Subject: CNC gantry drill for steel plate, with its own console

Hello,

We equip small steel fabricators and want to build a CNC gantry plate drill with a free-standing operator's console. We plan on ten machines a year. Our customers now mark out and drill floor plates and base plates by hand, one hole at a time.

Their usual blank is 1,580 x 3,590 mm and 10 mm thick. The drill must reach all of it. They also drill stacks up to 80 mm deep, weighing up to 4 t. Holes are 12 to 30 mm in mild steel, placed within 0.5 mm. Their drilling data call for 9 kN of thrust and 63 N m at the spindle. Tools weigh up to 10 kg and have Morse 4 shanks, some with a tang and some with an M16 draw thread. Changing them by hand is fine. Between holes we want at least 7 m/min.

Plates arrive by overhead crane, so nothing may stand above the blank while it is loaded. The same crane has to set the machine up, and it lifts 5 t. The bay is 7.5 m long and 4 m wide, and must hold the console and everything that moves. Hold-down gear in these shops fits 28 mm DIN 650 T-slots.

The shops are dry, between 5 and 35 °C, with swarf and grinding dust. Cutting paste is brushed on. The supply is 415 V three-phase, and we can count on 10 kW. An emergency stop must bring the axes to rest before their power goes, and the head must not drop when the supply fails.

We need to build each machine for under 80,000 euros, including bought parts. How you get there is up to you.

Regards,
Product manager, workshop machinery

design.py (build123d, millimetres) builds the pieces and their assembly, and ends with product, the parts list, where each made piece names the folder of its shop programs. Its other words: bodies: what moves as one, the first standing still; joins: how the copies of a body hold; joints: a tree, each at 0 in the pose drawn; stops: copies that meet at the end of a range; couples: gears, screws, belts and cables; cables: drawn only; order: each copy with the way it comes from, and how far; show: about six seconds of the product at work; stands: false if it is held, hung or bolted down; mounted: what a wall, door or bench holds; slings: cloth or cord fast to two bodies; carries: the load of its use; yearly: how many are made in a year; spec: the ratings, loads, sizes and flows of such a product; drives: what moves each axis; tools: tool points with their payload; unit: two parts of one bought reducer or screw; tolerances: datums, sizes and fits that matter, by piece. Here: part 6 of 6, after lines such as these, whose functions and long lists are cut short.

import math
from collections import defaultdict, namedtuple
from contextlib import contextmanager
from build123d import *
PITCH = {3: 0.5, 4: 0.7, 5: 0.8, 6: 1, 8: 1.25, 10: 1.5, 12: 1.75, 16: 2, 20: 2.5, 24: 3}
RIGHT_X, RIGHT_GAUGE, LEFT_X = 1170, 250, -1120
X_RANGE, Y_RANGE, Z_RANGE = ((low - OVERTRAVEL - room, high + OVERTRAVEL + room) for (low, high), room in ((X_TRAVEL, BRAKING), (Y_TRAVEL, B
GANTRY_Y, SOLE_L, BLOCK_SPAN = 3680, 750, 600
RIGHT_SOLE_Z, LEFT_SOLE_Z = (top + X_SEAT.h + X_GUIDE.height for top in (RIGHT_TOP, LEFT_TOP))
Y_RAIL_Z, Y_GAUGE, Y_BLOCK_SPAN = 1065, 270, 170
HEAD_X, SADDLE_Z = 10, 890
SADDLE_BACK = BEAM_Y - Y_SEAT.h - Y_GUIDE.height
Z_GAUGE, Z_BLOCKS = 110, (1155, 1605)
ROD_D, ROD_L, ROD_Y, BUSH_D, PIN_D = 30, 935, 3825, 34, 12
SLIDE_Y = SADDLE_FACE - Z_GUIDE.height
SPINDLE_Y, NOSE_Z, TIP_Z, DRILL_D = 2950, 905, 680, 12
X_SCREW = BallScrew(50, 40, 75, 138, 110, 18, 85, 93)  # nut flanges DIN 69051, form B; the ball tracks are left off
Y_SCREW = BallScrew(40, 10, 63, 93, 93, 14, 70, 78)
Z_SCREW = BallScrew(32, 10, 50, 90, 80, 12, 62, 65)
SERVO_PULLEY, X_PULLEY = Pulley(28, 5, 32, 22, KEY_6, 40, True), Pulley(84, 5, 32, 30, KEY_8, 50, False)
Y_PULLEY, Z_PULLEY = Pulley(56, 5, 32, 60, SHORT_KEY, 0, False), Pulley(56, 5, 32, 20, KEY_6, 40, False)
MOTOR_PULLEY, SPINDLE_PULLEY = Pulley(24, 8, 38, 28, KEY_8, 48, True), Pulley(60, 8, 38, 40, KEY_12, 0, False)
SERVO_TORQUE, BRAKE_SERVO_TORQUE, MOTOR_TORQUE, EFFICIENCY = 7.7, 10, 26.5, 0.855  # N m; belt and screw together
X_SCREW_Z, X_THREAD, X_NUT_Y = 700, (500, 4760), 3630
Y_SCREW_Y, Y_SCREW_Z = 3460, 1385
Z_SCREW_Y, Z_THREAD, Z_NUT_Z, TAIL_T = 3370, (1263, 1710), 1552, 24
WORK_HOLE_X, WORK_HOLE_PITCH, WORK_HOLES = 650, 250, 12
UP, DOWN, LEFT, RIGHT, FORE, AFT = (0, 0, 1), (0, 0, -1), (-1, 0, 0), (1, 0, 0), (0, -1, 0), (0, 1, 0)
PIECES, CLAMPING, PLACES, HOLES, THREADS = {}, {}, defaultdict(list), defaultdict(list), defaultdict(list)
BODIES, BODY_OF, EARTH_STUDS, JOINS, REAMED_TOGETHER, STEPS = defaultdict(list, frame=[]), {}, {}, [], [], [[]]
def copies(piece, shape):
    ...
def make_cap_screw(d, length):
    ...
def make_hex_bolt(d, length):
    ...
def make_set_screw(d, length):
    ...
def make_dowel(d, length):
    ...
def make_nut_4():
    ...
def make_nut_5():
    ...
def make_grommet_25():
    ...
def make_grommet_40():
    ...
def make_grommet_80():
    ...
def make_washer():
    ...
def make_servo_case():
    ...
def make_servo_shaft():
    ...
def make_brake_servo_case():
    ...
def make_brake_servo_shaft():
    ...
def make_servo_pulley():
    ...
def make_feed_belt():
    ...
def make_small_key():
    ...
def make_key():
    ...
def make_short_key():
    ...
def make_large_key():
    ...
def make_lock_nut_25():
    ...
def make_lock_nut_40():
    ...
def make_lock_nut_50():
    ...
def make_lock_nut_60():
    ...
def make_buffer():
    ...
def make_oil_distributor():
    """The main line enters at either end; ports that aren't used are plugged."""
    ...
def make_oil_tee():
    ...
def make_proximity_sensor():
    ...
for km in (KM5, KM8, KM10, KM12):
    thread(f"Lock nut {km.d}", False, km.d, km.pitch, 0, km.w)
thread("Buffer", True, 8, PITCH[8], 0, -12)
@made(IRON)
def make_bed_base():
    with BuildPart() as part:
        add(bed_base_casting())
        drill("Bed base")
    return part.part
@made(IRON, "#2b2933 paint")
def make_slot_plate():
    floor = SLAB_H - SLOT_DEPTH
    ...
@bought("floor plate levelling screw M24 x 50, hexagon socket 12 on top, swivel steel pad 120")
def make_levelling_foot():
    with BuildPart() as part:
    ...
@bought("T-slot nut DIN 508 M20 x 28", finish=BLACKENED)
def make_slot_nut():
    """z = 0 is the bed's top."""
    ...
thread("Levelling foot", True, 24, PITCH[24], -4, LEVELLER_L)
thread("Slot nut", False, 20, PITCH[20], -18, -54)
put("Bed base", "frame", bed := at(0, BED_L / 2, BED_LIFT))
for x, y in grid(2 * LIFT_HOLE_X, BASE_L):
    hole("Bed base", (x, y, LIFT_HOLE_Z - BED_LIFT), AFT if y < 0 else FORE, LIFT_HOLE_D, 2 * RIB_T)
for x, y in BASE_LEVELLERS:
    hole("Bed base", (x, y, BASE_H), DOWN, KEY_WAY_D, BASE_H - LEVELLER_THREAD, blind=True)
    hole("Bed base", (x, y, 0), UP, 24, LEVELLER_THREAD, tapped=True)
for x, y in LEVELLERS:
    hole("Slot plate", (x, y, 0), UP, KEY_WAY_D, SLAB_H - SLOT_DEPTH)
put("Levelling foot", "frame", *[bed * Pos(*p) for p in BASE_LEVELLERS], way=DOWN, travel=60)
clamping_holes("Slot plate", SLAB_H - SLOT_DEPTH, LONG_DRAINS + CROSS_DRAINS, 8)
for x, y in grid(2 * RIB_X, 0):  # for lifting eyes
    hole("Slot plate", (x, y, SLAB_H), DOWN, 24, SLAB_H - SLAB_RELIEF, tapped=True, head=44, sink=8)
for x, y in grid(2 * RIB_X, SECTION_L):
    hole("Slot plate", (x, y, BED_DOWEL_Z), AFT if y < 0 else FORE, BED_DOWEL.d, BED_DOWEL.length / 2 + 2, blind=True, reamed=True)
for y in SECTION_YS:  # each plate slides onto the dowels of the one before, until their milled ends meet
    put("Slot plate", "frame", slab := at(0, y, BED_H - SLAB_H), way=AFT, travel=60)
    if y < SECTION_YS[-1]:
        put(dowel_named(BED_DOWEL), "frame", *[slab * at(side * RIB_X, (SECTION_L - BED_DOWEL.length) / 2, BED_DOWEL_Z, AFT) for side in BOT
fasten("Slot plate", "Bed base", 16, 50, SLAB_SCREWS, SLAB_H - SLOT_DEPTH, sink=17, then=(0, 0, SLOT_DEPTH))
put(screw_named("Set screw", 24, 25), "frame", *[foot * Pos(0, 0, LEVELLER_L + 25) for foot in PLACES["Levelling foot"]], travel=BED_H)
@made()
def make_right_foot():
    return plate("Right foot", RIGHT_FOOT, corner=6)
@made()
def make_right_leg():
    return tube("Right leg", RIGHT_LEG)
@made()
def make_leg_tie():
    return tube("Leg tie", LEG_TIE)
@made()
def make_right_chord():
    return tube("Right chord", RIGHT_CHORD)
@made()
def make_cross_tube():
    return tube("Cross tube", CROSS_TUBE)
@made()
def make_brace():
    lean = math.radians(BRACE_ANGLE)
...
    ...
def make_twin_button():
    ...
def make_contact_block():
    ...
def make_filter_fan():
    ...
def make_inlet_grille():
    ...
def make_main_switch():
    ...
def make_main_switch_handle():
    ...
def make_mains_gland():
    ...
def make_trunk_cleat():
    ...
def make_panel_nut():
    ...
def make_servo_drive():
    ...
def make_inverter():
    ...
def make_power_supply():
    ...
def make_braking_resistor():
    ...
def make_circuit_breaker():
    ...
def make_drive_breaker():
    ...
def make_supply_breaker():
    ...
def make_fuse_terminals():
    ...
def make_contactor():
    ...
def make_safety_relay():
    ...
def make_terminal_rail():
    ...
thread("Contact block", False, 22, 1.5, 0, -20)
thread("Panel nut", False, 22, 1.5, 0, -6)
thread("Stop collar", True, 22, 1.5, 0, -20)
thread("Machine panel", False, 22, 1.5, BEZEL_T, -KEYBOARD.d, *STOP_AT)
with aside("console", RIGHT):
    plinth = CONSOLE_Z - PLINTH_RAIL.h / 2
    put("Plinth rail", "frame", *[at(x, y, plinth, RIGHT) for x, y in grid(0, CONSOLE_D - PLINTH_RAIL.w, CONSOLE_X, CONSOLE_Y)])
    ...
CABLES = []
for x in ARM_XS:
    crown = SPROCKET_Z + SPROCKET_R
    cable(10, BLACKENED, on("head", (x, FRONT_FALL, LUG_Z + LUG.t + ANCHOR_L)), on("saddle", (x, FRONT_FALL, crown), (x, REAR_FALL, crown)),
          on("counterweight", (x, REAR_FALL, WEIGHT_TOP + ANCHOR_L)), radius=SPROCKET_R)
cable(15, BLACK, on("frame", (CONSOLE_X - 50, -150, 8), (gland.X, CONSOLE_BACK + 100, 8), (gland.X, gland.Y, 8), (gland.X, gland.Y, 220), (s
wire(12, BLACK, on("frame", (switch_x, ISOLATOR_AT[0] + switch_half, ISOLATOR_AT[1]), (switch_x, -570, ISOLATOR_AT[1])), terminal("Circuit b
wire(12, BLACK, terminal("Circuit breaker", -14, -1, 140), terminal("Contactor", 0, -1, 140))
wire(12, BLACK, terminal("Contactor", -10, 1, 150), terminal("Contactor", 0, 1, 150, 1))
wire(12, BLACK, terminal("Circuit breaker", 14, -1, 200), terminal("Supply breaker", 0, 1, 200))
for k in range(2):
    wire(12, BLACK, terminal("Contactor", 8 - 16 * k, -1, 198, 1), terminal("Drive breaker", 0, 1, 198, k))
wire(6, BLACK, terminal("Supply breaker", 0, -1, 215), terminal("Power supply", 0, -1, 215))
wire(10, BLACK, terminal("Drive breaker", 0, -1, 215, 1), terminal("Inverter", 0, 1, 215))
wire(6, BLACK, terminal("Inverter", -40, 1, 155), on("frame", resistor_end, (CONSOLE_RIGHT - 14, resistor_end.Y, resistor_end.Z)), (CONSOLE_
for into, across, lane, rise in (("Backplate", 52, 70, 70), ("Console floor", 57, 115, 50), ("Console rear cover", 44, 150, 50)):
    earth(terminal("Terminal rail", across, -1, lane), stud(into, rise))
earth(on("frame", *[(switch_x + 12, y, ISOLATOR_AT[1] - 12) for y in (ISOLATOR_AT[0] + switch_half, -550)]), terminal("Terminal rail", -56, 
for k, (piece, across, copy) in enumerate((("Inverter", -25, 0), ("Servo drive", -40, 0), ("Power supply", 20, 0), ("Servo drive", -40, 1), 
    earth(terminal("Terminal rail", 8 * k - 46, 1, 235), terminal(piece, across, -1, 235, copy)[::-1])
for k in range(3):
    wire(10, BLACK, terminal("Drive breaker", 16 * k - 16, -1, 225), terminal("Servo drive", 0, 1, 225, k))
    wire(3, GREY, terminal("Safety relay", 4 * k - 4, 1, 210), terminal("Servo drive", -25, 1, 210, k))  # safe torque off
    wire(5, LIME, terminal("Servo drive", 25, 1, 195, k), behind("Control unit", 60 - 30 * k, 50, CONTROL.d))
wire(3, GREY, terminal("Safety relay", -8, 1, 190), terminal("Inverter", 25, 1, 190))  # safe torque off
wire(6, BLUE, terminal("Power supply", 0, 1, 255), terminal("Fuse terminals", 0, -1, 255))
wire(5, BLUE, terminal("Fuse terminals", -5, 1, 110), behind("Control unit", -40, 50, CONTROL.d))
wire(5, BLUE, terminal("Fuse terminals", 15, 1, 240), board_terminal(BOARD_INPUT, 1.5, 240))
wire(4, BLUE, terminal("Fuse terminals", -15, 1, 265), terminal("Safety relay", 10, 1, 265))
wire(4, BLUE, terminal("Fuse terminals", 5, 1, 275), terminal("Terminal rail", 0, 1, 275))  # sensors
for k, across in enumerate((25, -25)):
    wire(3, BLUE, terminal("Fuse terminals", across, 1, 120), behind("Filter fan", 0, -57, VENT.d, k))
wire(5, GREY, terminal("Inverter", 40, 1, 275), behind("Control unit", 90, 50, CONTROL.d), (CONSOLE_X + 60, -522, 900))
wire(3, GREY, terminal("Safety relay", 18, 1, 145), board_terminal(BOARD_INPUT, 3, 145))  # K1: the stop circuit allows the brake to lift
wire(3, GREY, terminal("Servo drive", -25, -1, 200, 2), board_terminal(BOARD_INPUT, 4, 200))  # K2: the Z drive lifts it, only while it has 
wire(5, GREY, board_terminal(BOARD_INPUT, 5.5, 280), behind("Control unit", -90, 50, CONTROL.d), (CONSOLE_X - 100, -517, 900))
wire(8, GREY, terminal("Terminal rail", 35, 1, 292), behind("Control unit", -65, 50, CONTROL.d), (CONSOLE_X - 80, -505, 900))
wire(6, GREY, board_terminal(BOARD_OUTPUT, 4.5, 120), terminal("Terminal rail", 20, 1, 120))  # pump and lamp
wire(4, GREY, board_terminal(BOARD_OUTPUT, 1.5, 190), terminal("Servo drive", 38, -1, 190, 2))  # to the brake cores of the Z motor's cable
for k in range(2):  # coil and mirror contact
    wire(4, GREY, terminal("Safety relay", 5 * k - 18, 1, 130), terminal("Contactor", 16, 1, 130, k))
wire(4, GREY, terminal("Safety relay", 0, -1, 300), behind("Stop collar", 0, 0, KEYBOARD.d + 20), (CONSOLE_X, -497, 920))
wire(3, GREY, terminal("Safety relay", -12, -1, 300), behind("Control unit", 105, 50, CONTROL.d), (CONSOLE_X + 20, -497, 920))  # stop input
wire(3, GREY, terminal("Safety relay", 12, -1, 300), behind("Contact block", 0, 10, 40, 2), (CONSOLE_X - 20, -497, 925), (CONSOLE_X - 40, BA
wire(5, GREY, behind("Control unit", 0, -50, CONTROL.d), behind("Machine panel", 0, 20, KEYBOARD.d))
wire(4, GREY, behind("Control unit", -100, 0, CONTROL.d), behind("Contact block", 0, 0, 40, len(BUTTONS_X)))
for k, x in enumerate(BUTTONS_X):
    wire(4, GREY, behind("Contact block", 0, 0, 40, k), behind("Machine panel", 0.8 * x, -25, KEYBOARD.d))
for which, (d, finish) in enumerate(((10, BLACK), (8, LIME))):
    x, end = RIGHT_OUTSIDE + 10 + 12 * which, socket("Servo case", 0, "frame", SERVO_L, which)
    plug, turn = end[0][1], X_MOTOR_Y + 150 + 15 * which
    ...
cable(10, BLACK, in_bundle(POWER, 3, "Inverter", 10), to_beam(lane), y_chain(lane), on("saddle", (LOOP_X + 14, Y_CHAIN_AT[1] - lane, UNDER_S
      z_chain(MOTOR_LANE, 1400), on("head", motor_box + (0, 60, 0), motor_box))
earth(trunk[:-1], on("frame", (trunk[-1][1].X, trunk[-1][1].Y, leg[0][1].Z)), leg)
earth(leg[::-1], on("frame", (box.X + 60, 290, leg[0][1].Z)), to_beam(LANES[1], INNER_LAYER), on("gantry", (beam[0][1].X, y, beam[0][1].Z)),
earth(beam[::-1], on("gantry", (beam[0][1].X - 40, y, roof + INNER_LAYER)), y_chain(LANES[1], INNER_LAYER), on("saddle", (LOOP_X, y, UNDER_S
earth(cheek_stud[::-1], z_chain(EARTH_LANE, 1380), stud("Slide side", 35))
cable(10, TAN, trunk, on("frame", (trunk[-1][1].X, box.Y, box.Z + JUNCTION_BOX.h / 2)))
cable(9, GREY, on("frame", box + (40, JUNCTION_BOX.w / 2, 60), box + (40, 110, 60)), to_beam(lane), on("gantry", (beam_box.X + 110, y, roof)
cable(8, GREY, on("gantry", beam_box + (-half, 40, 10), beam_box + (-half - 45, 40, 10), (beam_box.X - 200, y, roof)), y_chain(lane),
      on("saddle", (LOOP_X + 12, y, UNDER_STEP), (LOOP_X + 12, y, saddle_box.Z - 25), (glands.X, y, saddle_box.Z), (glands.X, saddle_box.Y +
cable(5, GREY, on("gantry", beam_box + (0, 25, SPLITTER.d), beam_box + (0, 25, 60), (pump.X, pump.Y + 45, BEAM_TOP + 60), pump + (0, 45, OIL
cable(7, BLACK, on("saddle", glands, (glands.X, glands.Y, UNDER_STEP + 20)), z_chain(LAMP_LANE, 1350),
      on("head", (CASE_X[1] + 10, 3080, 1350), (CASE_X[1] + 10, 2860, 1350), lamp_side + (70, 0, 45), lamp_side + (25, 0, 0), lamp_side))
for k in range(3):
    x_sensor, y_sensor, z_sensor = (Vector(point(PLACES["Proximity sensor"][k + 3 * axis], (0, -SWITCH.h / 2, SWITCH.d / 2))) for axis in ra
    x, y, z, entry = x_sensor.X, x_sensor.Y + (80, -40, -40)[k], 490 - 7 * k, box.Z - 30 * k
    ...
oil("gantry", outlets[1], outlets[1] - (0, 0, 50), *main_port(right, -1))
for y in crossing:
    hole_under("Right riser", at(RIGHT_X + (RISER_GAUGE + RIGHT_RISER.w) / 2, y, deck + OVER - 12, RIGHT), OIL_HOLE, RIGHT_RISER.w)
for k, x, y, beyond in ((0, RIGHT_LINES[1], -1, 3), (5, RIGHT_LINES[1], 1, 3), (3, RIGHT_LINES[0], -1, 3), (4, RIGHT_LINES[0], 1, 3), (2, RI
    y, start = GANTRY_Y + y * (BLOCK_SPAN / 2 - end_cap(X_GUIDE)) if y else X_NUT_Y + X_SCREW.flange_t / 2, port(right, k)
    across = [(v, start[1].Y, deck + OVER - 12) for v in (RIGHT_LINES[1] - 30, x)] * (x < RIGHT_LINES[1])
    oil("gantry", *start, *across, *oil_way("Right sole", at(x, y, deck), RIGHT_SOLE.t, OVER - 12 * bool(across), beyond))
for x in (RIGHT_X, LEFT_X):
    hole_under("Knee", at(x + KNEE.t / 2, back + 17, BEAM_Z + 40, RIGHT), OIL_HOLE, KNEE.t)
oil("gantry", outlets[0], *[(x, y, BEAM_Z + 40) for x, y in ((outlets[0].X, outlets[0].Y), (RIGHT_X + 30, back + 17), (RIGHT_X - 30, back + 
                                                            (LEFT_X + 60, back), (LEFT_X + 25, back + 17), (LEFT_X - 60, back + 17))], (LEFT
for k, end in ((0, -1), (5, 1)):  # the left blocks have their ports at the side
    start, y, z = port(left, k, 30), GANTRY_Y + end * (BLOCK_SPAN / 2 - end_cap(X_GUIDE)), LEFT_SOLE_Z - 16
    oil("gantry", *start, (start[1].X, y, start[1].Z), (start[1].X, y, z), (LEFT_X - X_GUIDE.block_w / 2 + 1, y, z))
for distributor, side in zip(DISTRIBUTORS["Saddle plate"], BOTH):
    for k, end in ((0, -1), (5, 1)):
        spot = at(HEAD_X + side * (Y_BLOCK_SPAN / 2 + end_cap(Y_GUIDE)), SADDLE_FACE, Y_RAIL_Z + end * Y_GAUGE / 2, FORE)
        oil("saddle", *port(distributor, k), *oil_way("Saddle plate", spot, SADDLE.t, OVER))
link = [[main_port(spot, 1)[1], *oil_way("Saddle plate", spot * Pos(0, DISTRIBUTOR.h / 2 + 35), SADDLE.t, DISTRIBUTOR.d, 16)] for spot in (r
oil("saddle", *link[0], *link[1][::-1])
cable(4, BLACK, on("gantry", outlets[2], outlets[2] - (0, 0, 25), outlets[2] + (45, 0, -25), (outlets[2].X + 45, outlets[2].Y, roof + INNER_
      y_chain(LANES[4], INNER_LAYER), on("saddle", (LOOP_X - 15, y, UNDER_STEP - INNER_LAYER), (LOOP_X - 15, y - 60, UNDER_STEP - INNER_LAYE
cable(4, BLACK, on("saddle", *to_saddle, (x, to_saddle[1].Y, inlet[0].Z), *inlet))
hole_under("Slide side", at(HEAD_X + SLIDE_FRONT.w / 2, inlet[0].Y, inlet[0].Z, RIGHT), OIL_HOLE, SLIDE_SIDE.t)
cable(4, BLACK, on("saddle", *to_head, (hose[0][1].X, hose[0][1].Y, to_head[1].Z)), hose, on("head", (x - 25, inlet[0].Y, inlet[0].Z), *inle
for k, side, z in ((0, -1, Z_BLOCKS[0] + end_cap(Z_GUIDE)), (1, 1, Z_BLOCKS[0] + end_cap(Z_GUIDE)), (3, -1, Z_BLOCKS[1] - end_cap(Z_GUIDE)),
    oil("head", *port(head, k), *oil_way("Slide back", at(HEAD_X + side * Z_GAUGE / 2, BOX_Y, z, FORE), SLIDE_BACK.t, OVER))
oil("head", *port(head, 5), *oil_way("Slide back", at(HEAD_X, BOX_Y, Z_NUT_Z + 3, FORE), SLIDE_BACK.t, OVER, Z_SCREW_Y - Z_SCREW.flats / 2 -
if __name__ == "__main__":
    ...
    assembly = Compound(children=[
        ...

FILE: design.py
        *copies("Left stub", make_left_stub()),  # Left stub
        *copies("Lower chord", make_lower_chord()),  # Lower chord
        *copies("Left chord", make_left_chord()),  # Left chord
        *copies("Left chord cap", make_left_chord_cap()),  # Left chord cap
        *copies("Lower chord cap", make_lower_chord_cap()),  # Lower chord cap
        *copies("Low gusset", make_low_gusset()),  # Low gusset
        *copies("Apron", make_apron()),  # Apron
        *copies("Foot stud", make_foot_stud()),  # Foot stud
        *copies("Foot nut", make_foot_nut()),  # Foot nut
        *copies("X rail", make_x_rail()),  # X rail
        *copies("X block", make_x_block()),  # X block
        *copies("Proximity sensor", make_proximity_sensor()),  # Proximity sensor
        *copies("X nut bracket", make_x_nut_bracket()),  # X nut bracket
        *copies("X ball screw", make_x_ball_screw()),  # X ball screw
        *copies("X ball nut", make_x_ball_nut()),  # X ball nut
        *copies("X tail housing", make_x_tail_housing()),  # X tail housing
        *copies("X bearing outer ring", make_x_bearing_outer_ring()),  # X bearing outer ring
        *copies("X bearing inner ring", make_x_bearing_inner_ring()),  # X bearing inner ring
        *copies("X spacer", make_x_spacer()),  # X spacer
        *copies("X bearing cap", make_x_bearing_cap()),  # X bearing cap
        *copies("Lock nut 40", make_lock_nut_40()),  # Lock nut 40
        *copies("X bearing housing", make_x_bearing_housing()),  # X bearing housing
        *copies("Key", make_key()),  # Key
        *copies("X pulley", make_x_pulley()),  # X pulley
        *copies("X motor plate", make_x_motor_plate()),  # X motor plate
        *copies("Servo case", make_servo_case()),  # Servo case
        *copies("Servo shaft", make_servo_shaft()),  # Servo shaft
        *copies("Servo pulley", make_servo_pulley()),  # Servo pulley
        *copies("Washer", make_washer()),  # Washer
        *copies("X belt", make_x_belt()),  # X belt
        *copies("X belt guard", make_x_belt_guard()),  # X belt guard
        *copies("X guard end", make_x_guard_end()),  # X guard end
        *copies("Fitting plate", make_fitting_plate()),  # Fitting plate
        *copies("Right sole", make_right_sole()),  # Right sole
        *copies("Right riser", make_right_riser()),  # Right riser
        *copies("Skirt", make_skirt()),  # Skirt
        *copies("X chain arm", make_x_chain_arm()),  # X chain arm
        *copies("Left sole", make_left_sole()),  # Left sole
        *copies("Left riser", make_left_riser()),  # Left riser
        *copies("Foot wedge", make_foot_wedge()),  # Foot wedge
        *copies("Wedge pad", make_wedge_pad()),  # Wedge pad
        *copies("Oil distributor", make_oil_distributor()),  # Oil distributor
        *copies("Beam floor", make_beam_floor()),  # Beam floor
        *copies("Beam face", make_beam_face()),  # Beam face
        *copies("Beam rib", make_beam_rib()),  # Beam rib
        *copies("Beam back", make_beam_back()),  # Beam back
        *copies("Beam roof", make_beam_roof()),  # Beam roof
        *copies("Beam end", make_beam_end()),  # Beam end
        *copies("Right flange", make_right_flange()),  # Right flange
        *copies("Knee", make_knee()),  # Knee
        *copies("Left flange", make_left_flange()),  # Left flange
        *copies("Y rail seat", make_y_rail_seat()),  # Y rail seat
        *copies("Post pad", make_post_pad()),  # Post pad
        *copies("Beam shield", make_beam_shield()),  # Beam shield
        *copies("Y stop", make_y_stop()),  # Y stop
        *copies("X stop", make_x_stop()),  # X stop
        *copies("Buffer", make_buffer()),  # Buffer
        *copies("Y rail", make_y_rail()),  # Y rail
        *copies("Y block", make_y_block()),  # Y block
        *copies("Grommet 25", make_grommet_25()),  # Grommet 25
        *copies("Saddle plate", make_saddle_plate()),  # Saddle plate
        *copies("Striker", make_striker()),  # Striker
        *copies("Z rail", make_z_rail()),  # Z rail
        *copies("Z block", make_z_block()),  # Z block
        *copies("Z nut bracket", make_z_nut_bracket()),  # Z nut bracket
        *copies("Z ball screw", make_z_ball_screw()),  # Z ball screw
        *copies("Z ball nut", make_z_ball_nut()),  # Z ball nut
        *copies("Z bearing housing", make_z_bearing_housing()),  # Z bearing housing
        *copies("Z bearing outer ring", make_z_bearing_outer_ring()),  # Z bearing outer ring
        *copies("Z bearing inner ring", make_z_bearing_inner_ring()),  # Z bearing inner ring
        *copies("Z spacer", make_z_spacer()),  # Z spacer
        *copies("Z bearing cap", make_z_bearing_cap()),  # Z bearing cap
        *copies("Lock nut 25", make_lock_nut_25()),  # Lock nut 25
        *copies("Small key", make_small_key()),  # Small key
        *copies("Z pulley", make_z_pulley()),  # Z pulley
        *copies("Tail bearing outer ring", make_tail_bearing_outer_ring()),  # Tail bearing outer ring
        *copies("Tail bearing inner ring", make_tail_bearing_inner_ring()),  # Tail bearing inner ring
        *copies("Z tail housing", make_z_tail_housing()),  # Z tail housing
        *copies("Left cheek", make_left_cheek()),  # Left cheek
        *copies("Carrier back", make_carrier_back()),  # Carrier back
        *copies("Right cheek", make_right_cheek()),  # Right cheek
        *copies("Y case wall", make_y_case_wall()),  # Y case wall
        *copies("Motor ledge", make_motor_ledge()),  # Motor ledge
        *copies("Cage yoke", make_cage_yoke()),  # Cage yoke
        *copies("Cage side", make_cage_side()),  # Cage side
        *copies("Y chain arm", make_y_chain_arm()),  # Y chain arm
        *copies("Z chain foot", make_z_chain_foot()),  # Z chain foot
        *copies("Y bearing housing", make_y_bearing_housing()),  # Y bearing housing
        *copies("Y bearing outer ring", make_y_bearing_outer_ring()),  # Y bearing outer ring
        *copies("Y bearing inner ring", make_y_bearing_inner_ring()),  # Y bearing inner ring
        *copies("Y bearing cap", make_y_bearing_cap()),  # Y bearing cap
        *copies("Nut quill", make_nut_quill()),  # Nut quill
        *copies("Y spacer", make_y_spacer()),  # Y spacer
        *copies("Short key", make_short_key()),  # Short key
        *copies("Y pulley", make_y_pulley()),  # Y pulley
        *copies("Lock nut 60", make_lock_nut_60()),  # Lock nut 60
        *copies("Grommet 40", make_grommet_40()),  # Grommet 40
        *copies("Y ball screw", make_y_ball_screw()),  # Y ball screw
        *copies("Y ball nut", make_y_ball_nut()),  # Y ball nut
        *copies("Grease nipple", make_grease_nipple()),  # Grease nipple
        *copies("Y motor plate", make_y_motor_plate()),  # Y motor plate
        *copies("Feed belt", make_feed_belt()),  # Feed belt
        *copies("Y case lid", make_y_case_lid()),  # Y case lid
        *copies("Chain guard", make_chain_guard()),  # Chain guard
        *copies("Z motor plate", make_z_motor_plate()),  # Z motor plate
        *copies("Brake servo case", make_brake_servo_case()),  # Brake servo case
        *copies("Brake servo shaft", make_brake_servo_shaft()),  # Brake servo shaft
        *copies("Z belt guard", make_z_belt_guard()),  # Z belt guard
        *copies("Z guard end", make_z_guard_end()),  # Z guard end
        *copies("Left screw bellows", make_left_screw_bellows()),  # Left screw bellows
        *copies("Right screw bellows", make_right_screw_bellows()),  # Right screw bellows
        *copies("Post base", make_post_base()),  # Post base
        *copies("Screw post", make_screw_post()),  # Screw post
        *copies("Post cheek", make_post_cheek()),  # Post cheek
        *copies("Slide back", make_slide_back()),  # Slide back
        *copies("Slide front", make_slide_front()),  # Slide front
        *copies("Slide side", make_slide_side()),  # Slide side
        *copies("Slide rib", make_slide_rib()),  # Slide rib
        *copies("Chain lug", make_chain_lug()),  # Chain lug
        *copies("Z dog", make_z_dog()),  # Z dog
        *copies("Z chain arm", make_z_chain_arm()),  # Z chain arm
        *copies("Spindle housing", make_spindle_housing()),  # Spindle housing
        *copies("Housing plate", make_housing_plate()),  # Housing plate
        *copies("Spindle", make_spindle()),  # Spindle
        *copies("Nose cap", make_nose_cap()),  # Nose cap
        *copies("Spindle bearing outer ring", make_spindle_bearing_outer_ring()),  # Spindle bearing outer ring
        *copies("Spindle bearing inner ring", make_spindle_bearing_inner_ring()),  # Spindle bearing inner ring
        *copies("Spindle spacer", make_spindle_spacer()),  # Spindle spacer
        *copies("Spindle sleeve", make_spindle_sleeve()),  # Spindle sleeve
        *copies("Lock nut 50", make_lock_nut_50()),  # Lock nut 50
        *copies("Case floor", make_case_floor()),  # Case floor
        *copies("Case front", make_case_front()),  # Case front
        *copies("Case wall", make_case_wall()),  # Case wall
        *copies("Case end", make_case_end()),  # Case end
        *copies("Top cap", make_top_cap()),  # Top cap
        *copies("Spindle seal", make_spindle_seal()),  # Spindle seal
        *copies("Large key", make_large_key()),  # Large key
        *copies("Spindle pulley", make_spindle_pulley()),  # Spindle pulley
        *copies("Spindle belt", make_spindle_belt()),  # Spindle belt
        *copies("Spindle motor frame", make_spindle_motor_frame()),  # Spindle motor frame
        *copies("Spindle motor cowl", make_spindle_motor_cowl()),  # Spindle motor cowl
        *copies("Spindle motor shaft", make_spindle_motor_shaft()),  # Spindle motor shaft
        *copies("Motor pulley", make_motor_pulley()),  # Motor pulley
        *copies("Case lid", make_case_lid()),  # Case lid
        *copies("Tension lug", make_tension_lug()),  # Tension lug
        *copies("Pulley cover", make_pulley_cover()),  # Pulley cover
        *copies("Belt hatch", make_belt_hatch()),  # Belt hatch
        *copies("Tool holder", make_tool_holder()),  # Tool holder
        *copies("Drawbolt", make_drawbolt()),  # Drawbolt
        *copies("Ejector cap", make_ejector_cap()),  # Ejector cap
        *copies("Twist drill", make_twist_drill()),  # Twist drill
        *copies("Lamp base", make_lamp_base()),  # Lamp base
        *copies("Lamp neck", make_lamp_neck()),  # Lamp neck
        *copies("Lamp shade", make_lamp_shade()),  # Lamp shade
        *copies("Arm bar", make_arm_bar()),  # Arm bar
        *copies("Arm plate", make_arm_plate()),  # Arm plate
        *copies("Arm nose", make_arm_nose()),  # Arm nose
        *copies("Rod block", make_rod_block()),  # Rod block
        *copies("Idler sleeve", make_idler_sleeve()),  # Idler sleeve
        *copies("Idler sprocket", make_idler_sprocket()),  # Idler sprocket
        *copies("Idler pin", make_idler_pin()),  # Idler pin
        *copies("Counterweight", make_counterweight()),  # Counterweight
        *copies("Weight yoke", make_weight_yoke()),  # Weight yoke
        *copies("Yoke bush", make_yoke_bush()),  # Yoke bush
        *copies("Guide rod", make_guide_rod()),  # Guide rod
        *copies("Rod foot", make_rod_foot()),  # Rod foot
        *copies("Cage back", make_cage_back()),  # Cage back
        *copies("Chain anchor", make_chain_anchor()),  # Chain anchor
        *copies("X end link", make_x_end_link()),  # X end link
        *copies("X drag chain", make_x_drag_chain()),  # X drag chain
        *copies("Nut 5", make_nut_5()),  # Nut 5
        *copies("Y end link", make_y_end_link()),  # Y end link
        *copies("Y drag chain", make_y_drag_chain()),  # Y drag chain
        *copies("Z end link", make_z_end_link()),  # Z end link
        *copies("Z drag chain", make_z_drag_chain()),  # Z drag chain
        *copies("Terminal box", make_terminal_box()),  # Terminal box
        *copies("Oil pump", make_oil_pump()),  # Oil pump
        *copies("Oil tee", make_oil_tee()),  # Oil tee
        *copies("Sensor box", make_sensor_box()),  # Sensor box
        *copies("Cable cover", make_cable_cover()),  # Cable cover
        *copies("Saddle box", make_saddle_box()),  # Saddle box
        *copies("Left end cover", make_left_end_cover()),  # Left end cover
        *copies("Right end cover", make_right_end_cover()),  # Right end cover
        *copies("Hatch", make_hatch()),  # Hatch
        *copies("Nut 4", make_nut_4()),  # Nut 4
        *copies("Left beam bellows", make_left_beam_bellows()),  # Left beam bellows
        *copies("Left beam straps", make_left_beam_straps()),  # Left beam straps
        *copies("Right beam bellows", make_right_beam_bellows()),  # Right beam bellows
        *copies("Right beam straps", make_right_beam_straps()),  # Right beam straps
        *copies("Right gantry shield", make_right_gantry_shield()),  # Right gantry shield
        *copies("Right end shield", make_right_end_shield()),  # Right end shield
        *copies("Bellows arm", make_bellows_arm()),  # Bellows arm
        *copies("Right front bellows", make_right_front_bellows()),  # Right front bellows
        *copies("Right front straps", make_right_front_straps()),  # Right front straps
        *copies("Right rear bellows", make_right_rear_bellows()),  # Right rear bellows
        *copies("Right rear straps", make_right_rear_straps()),  # Right rear straps
        *copies("Left gantry shield", make_left_gantry_shield()),  # Left gantry shield
        *copies("Left end shield", make_left_end_shield()),  # Left end shield
        *copies("Left front bellows", make_left_front_bellows()),  # Left front bellows
        *copies("Left front straps", make_left_front_straps()),  # Left front straps
        *copies("Left rear bellows", make_left_rear_bellows()),  # Left rear bellows
        *copies("Left rear straps", make_left_rear_straps()),  # Left rear straps
        *copies("Fixture rail", make_fixture_rail()),  # Fixture rail
        *copies("Fixture bearer", make_fixture_bearer()),  # Fixture bearer
        *copies("Fixture stringer", make_fixture_stringer()),  # Fixture stringer
        *copies("Fixture cap", make_fixture_cap()),  # Fixture cap
        *copies("Fixture leg", make_fixture_leg()),  # Fixture leg
        *copies("Fixture stay", make_fixture_stay()),  # Fixture stay
        *copies("Side shoe", make_side_shoe()),  # Side shoe
        *copies("Middle shoe", make_middle_shoe()),  # Middle shoe
        *copies("Work plate", make_work_plate()),  # Work plate
        *copies("Edge clamp", make_edge_clamp()),  # Edge clamp
        *copies("Clamp pad", make_clamp_pad()),  # Clamp pad
        *copies("Plinth rail", make_plinth_rail()),  # Plinth rail
        *copies("Plinth tie", make_plinth_tie()),  # Plinth tie
        *copies("Console foot", make_console_foot()),  # Console foot
        *copies("Console floor", make_console_floor()),  # Console floor
        *copies("Console left side", make_console_left_side()),  # Console left side
        *copies("Console right side", make_console_right_side()),  # Console right side
        *copies("Backplate rail", make_backplate_rail()),  # Backplate rail
        *copies("Console front", make_console_front()),  # Console front
        *copies("Console rear frame", make_console_rear_frame()),  # Console rear frame
        *copies("Console desk", make_console_desk()),  # Console desk
        *copies("Cover peg", make_cover_peg()),  # Cover peg
        *copies("Cable duct", make_cable_duct()),  # Cable duct
        *copies("Duct cap", make_duct_cap()),  # Duct cap
        *copies("Grommet 80", make_grommet_80()),  # Grommet 80
        *copies("Trunk cleat", make_trunk_cleat()),  # Trunk cleat
        *copies("Inlet grille", make_inlet_grille()),  # Inlet grille
        *copies("Backplate", make_backplate()),  # Backplate
        *copies("Drive breaker", make_drive_breaker()),  # Drive breaker
        *copies("Supply breaker", make_supply_breaker()),  # Supply breaker
        *copies("Fuse terminals", make_fuse_terminals()),  # Fuse terminals
        *copies("Servo drive", make_servo_drive()),  # Servo drive
        *copies("Inverter", make_inverter()),  # Inverter
        *copies("Power supply", make_power_supply()),  # Power supply
        *copies("Circuit breaker", make_circuit_breaker()),  # Circuit breaker
        *copies("Contactor", make_contactor()),  # Contactor
        *copies("Safety relay", make_safety_relay()),  # Safety relay
        *copies("Terminal rail", make_terminal_rail()),  # Terminal rail
        *copies("Braking resistor", make_braking_resistor()),  # Braking resistor
        *copies("Board spacer", make_board_spacer()),  # Board spacer
        *copies("Relay board", make_relay_board()),  # Relay board
        *copies("Start button", make_start_button()),  # Start button
        *copies("Contact block", make_contact_block()),  # Contact block
        *copies("Hold button", make_hold_button()),  # Hold button
        *copies("Reset button", make_reset_button()),  # Reset button
        *copies("Handwheel", make_handwheel()),  # Handwheel
        *copies("Key switch", make_key_switch()),  # Key switch
        *copies("Twin button", make_twin_button()),  # Twin button
        *copies("Control unit", make_control_unit()),  # Control unit
        *copies("Control display", make_control_display()),  # Control display
        *copies("Control keys", make_control_keys()),  # Control keys
        *copies("Machine panel", make_machine_panel()),  # Machine panel
        *copies("Machine keys", make_machine_keys()),  # Machine keys
        *copies("Override knob", make_override_knob()),  # Override knob
        *copies("Stop collar", make_stop_collar()),  # Stop collar
        *copies("Stop button", make_stop_button()),  # Stop button
        *copies("Panel nut", make_panel_nut()),  # Panel nut
        *copies("Mains gland", make_mains_gland()),  # Mains gland
        *copies("Filter fan", make_filter_fan()),  # Filter fan
        *copies("Main switch", make_main_switch()),  # Main switch
        *copies("Main switch handle", make_main_switch_handle()),  # Main switch handle
        *copies("Console rear cover", make_console_rear_cover()),  # Console rear cover
        *copies("Cover handle", make_cover_handle()),  # Cover handle
        *copies("Cap screw M3x16", make_cap_screw(3, 16)),  # Cap screw M3x16
        *copies("Cap screw M4x10", make_cap_screw(4, 10)),  # Cap screw M4x10
        *copies("Cap screw M4x12", make_cap_screw(4, 12)),  # Cap screw M4x12
        *copies("Cap screw M5x8", make_cap_screw(5, 8)),  # Cap screw M5x8
        *copies("Cap screw M5x12", make_cap_screw(5, 12)),  # Cap screw M5x12
        *copies("Cap screw M5x25", make_cap_screw(5, 25)),  # Cap screw M5x25
        *copies("Cap screw M6x12", make_cap_screw(6, 12)),  # Cap screw M6x12
        *copies("Cap screw M6x16", make_cap_screw(6, 16)),  # Cap screw M6x16
        *copies("Cap screw M6x22", make_cap_screw(6, 22)),  # Cap screw M6x22
        *copies("Cap screw M8x22", make_cap_screw(8, 22)),  # Cap screw M8x22
        *copies("Cap screw M8x25", make_cap_screw(8, 25)),  # Cap screw M8x25
        *copies("Cap screw M8x30", make_cap_screw(8, 30)),  # Cap screw M8x30
        *copies("Cap screw M8x35", make_cap_screw(8, 35)),  # Cap screw M8x35
        *copies("Cap screw M8x60", make_cap_screw(8, 60)),  # Cap screw M8x60
        *copies("Cap screw M8x100", make_cap_screw(8, 100)),  # Cap screw M8x100
        *copies("Cap screw M10x25", make_cap_screw(10, 25)),  # Cap screw M10x25
        *copies("Cap screw M10x30", make_cap_screw(10, 30)),  # Cap screw M10x30
        *copies("Cap screw M10x35", make_cap_screw(10, 35)),  # Cap screw M10x35
        *copies("Cap screw M10x40", make_cap_screw(10, 40)),  # Cap screw M10x40
        *copies("Cap screw M10x65", make_cap_screw(10, 65)),  # Cap screw M10x65
        *copies("Cap screw M12x30", make_cap_screw(12, 30)),  # Cap screw M12x30
        *copies("Cap screw M12x35", make_cap_screw(12, 35)),  # Cap screw M12x35
        *copies("Cap screw M12x45", make_cap_screw(12, 45)),  # Cap screw M12x45
        *copies("Cap screw M12x60", make_cap_screw(12, 60)),  # Cap screw M12x60
        *copies("Cap screw M12x65", make_cap_screw(12, 65)),  # Cap screw M12x65
        *copies("Cap screw M16x50", make_cap_screw(16, 50)),  # Cap screw M16x50
        *copies("Dowel 8x24", make_dowel(8, 24)),  # Dowel 8x24
        *copies("Dowel 10x30", make_dowel(10, 30)),  # Dowel 10x30
        *copies("Dowel 20x60", make_dowel(20, 60)),  # Dowel 20x60
        *copies("Hex bolt M8x25", make_hex_bolt(8, 25)),  # Hex bolt M8x25
        *copies("Hex bolt M16x45", make_hex_bolt(16, 45)),  # Hex bolt M16x45
        *copies("Hex bolt M20x60", make_hex_bolt(20, 60)),  # Hex bolt M20x60
        *copies("Hex bolt M20x70", make_hex_bolt(20, 70)),  # Hex bolt M20x70
        *copies("Set screw M6x8", make_set_screw(6, 8)),  # Set screw M6x8
        *copies("Set screw M10x10", make_set_screw(10, 10)),  # Set screw M10x10
        *copies("Set screw M10x30", make_set_screw(10, 30)),  # Set screw M10x30
        *copies("Set screw M10x20", make_set_screw(10, 20)),  # Set screw M10x20
        *copies("Set screw M24x25", make_set_screw(24, 25)),  # Set screw M24x25
    ])


def hinge(name, on, spot, axis):
    return {"name": name, "type": "hinge", "on": on, "moves": name, "at": list(spot), "axis": list(axis)}


def slide(name, on, moves, spot, axis, travel):
    return {"name": name, "type": "slide", "on": on, "moves": moves, "at": list(spot), "axis": list(axis), "range": list(travel)}


def feed_drive(joint, by, torque, pulley, screw, metres_a_minute, **more):
    force = round(torque * pulley.teeth / SERVO_PULLEY.teeth * 2000 * math.pi / screw.lead * EFFICIENCY, -2)
    return {"joint": joint, "by": by, "rated": force, "peak": 2 * force, "speed": round(metres_a_minute * 1000 / 60), **more}


def drilling(x, row_number):
    """Go to a hole, feed through the plate with the spindle turning, and withdraw."""
    turns = -720 * (1 + (x > 0))
    return [{"move": {"X": -row_number * WORK_HOLE_PITCH, "Y": x - HEAD_X, "Z": 60}, "seconds": 1.5},
            {"move": {"Z": -100, "spindle": turns}, "seconds": 1, "steady": True},
            {"move": {"Z": 60}, "seconds": 0.4}]

for piece, entry in PIECES.items():
    tapped = [{"male": False, "d": h.d, "pitch": PITCH[h.d], "from": list(h.at), "to": list(Vector(h.at) + Vector(h.way) * h.depth)} for h in HOLES[piece] if h.tapped and "bought" in entry]
    if tapped + THREADS[piece]:
        entry["threads"] = tapped + THREADS[piece]

product = {
    "name": "CNC gantry plate drill with console",
    "yearly": 10,
    "pieces": PIECES,
    "bodies": dict(BODIES),
    "joins": JOINS,  # all welds are MAG fillets, TIG on sheet; the screws of guides, drives and moving bodies are set with threadlocker
    "joints": [
        slide("X", "frame", "gantry", (RIGHT_X, GANTRY_Y, RIGHT_SOLE_Z), AFT, X_RANGE),
        slide("Y", "gantry", "saddle", (HEAD_X, SADDLE_BACK, Y_RAIL_Z), RIGHT, Y_RANGE),
        slide("Z", "saddle", "head", (HEAD_X, SLIDE_Y, sum(Z_BLOCKS) / 2), UP, Z_RANGE),  # below -80 the drill is cutting the work
        hinge("spindle", "head", nose.position, UP),
        hinge("spindle rotor", "head", motor.position, UP),
        hinge("X screw", "frame", (RIGHT_X, X_THREAD[1], X_SCREW_Z), AFT),
        hinge("X rotor", "frame", (RIGHT_X, X_MOTOR_Y, X_MOTOR_Z), AFT),
        hinge("Y nut", "saddle", (CHEEK_X[0], Y_SCREW_Y, Y_SCREW_Z), RIGHT),
        hinge("Y rotor", "saddle", (Y_MOTOR_X, Y_SCREW_Y, Y_MOTOR_Z), RIGHT),
        hinge("Z screw", "saddle", (HEAD_X, Z_SCREW_Y, Z_THREAD[1]), UP),
        hinge("Z rotor", "saddle", (HEAD_X, Z_MOTOR_Y, Z_MOTOR_Z), UP),
        slide("counterweight", "saddle", "counterweight", (HEAD_X, ROD_Y, WEIGHT_TOP), DOWN, Z_RANGE),
        *[hinge(name, "saddle", axle.position, RIGHT) for name, axle in IDLERS],
    ],
    "couples": [
        {"follows": "X screw", "drive": "X", "ratio": -360 / X_SCREW.lead, "between": ["X ball screw-1", "X ball nut-1"], "unit": True},
        {"follows": "Y nut", "drive": "Y", "ratio": 360 / Y_SCREW.lead, "between": ["Y ball nut-1", "Y ball screw-1"], "unit": True},
        {"follows": "Z screw", "drive": "Z", "ratio": -360 / Z_SCREW.lead, "between": ["Z ball screw-1", "Z ball nut-1"], "unit": True},
        {"follows": "X rotor", "drive": "X screw", "between": ["Servo pulley-1", "X pulley-1"], "belt": "X belt-1"},
        {"follows": "Y rotor", "drive": "Y nut", "between": ["Servo pulley-2", "Y pulley-1"], "belt": "Feed belt-1"},
        {"follows": "Z rotor", "drive": "Z screw", "between": ["Servo pulley-3", "Z pulley-1"], "belt": "Feed belt-2"},
        {"follows": "spindle rotor", "drive": "spindle", "between": ["Motor pulley-1", "Spindle pulley-1"], "belt": "Spindle belt-1"},
        {"follows": "counterweight", "drive": "Z", "ratio": 1, "cable": True},  # by the two roller chains
    ],
    "drives": [
        feed_drive("X", ["Servo case-1", "Servo shaft-1"], SERVO_TORQUE, X_PULLEY, X_SCREW, 8),
        feed_drive("Y", ["Servo case-2", "Servo shaft-2"], SERVO_TORQUE, Y_PULLEY, Y_SCREW, 8),
        feed_drive("Z", ["Brake servo case-1", "Brake servo shaft-1"], BRAKE_SERVO_TORQUE, Z_PULLEY, Z_SCREW, 5, brake=True),
        {"joint": "spindle", "by": ["Spindle motor frame-1", "Spindle motor shaft-1"], "rated": round(0.95 * MOTOR_TORQUE * SPINDLE_PULLEY.teeth / MOTOR_PULLEY.teeth), "peak": 94, "speed": 576 * 6},
    ],
    "tools": [{"on": "Twist drill-1", "at": [HEAD_X, SPINDLE_Y, TIP_Z], "payload_kg": 10}],
    "stops": [
        {"joint": "X", "at": X_RANGE[0], "between": ["Right gantry shield-1", "Buffer-1"]},
        {"joint": "X", "at": X_RANGE[1], "between": ["Right gantry shield-2", "Buffer-2"]},
        {"joint": "Y", "at": Y_RANGE[0], "between": ["Striker-1", "Buffer-3"]},
        {"joint": "Y", "at": Y_RANGE[1], "between": ["Striker-1", "Buffer-4"]},
        {"joint": "Z", "at": Z_RANGE[0], "between": ["Z nut bracket-1", "Buffer-5"]},
        {"joint": "Z", "at": Z_RANGE[1], "between": ["Z nut bracket-1", "Buffer-6"]},
    ],
    "slings": SLINGS,
    # 415 V three-phase, 25 A: mains cable, main switch, C25 breaker, two contactors in series, then a C16 breaker for the three servo drives
    # (6 A, 18 A peak) and another for the inverter (9.5 A).
    # 24 V, 10 A: the power supply, on a C4 breaker ahead of the contactors; fuses of 4 A for the relay board, 2 A each for control with
    # machine panel, safety relay and sensors, and 1 A for each fan.
    # X, Y and Z servos: one drive each, with an unbroken screened power cable and encoder cable, which unplug at both ends.
    # Spindle motor and its thermistor: the inverter, by one screened cable through all three drag chains.
    # Z brake (in the Z power cable): relays K1 (safety relay) and K2 (the Z drive's brake output) in series, so it lifts only while the drive holds the head.
    # Oil pump and lamp: relays K3 and K4, from the control.
    # Nine proximity sensors: inputs of the control, by the terminal box (X), the sensor box (Y) and the saddle box (Z).
    # Stop button: both channels of the safety relay. At once it drops K1 and tells the control, which brakes axes and spindle; after 0.5 s it takes
    # the torque off all four drives and opens both contactors. The yellow button resets it, only if both mirror contacts have closed.
    # The desk's buttons are wired at their contact blocks. Console, rear cover, backplate, frame, gantry, saddle and head each have an earth stud;
    # these, the drives and the power supply are wired to the earth bar, and the bar to the mains cable's earth; motors are earthed by their cables.
    # Fixed runs are tied to the frame every 300; the ties and the cables' plugs are left off
    "cables": CABLES,
    "order": STEPS[0],
    "show": [*drilling(-WORK_HOLE_X, 4), *drilling(WORK_HOLE_X, 8), {"move": {"X": 0, "Y": 0, "Z": 0}, "seconds": 1.5}],
    "carries": [{"on": ["Work plate-1"], "newtons": 40000}],
    "stands": False,  # the bed is grouted in, and the side frames and the console are bolted to the foundation
    "mounted": [f"{piece}-{k + 1}" for piece in ("Right foot", "Left foot", "Console foot") for k in range(len(PLACES[piece]))],
    "tolerances": {"together": REAMED_TOGETHER},
    "spec": {
        "grams": 9500000,
        "volts": 415,
        "watts": 10000,
        "loads": [{"on": "Tool holder-1", "newtons": 9000, "way": list(UP), "at": [HEAD_X, SPINDLE_Y, NOSE_Z - CHUCK_L]}, {"joint": "spindle", "newton_metres": 63}],
    },
}
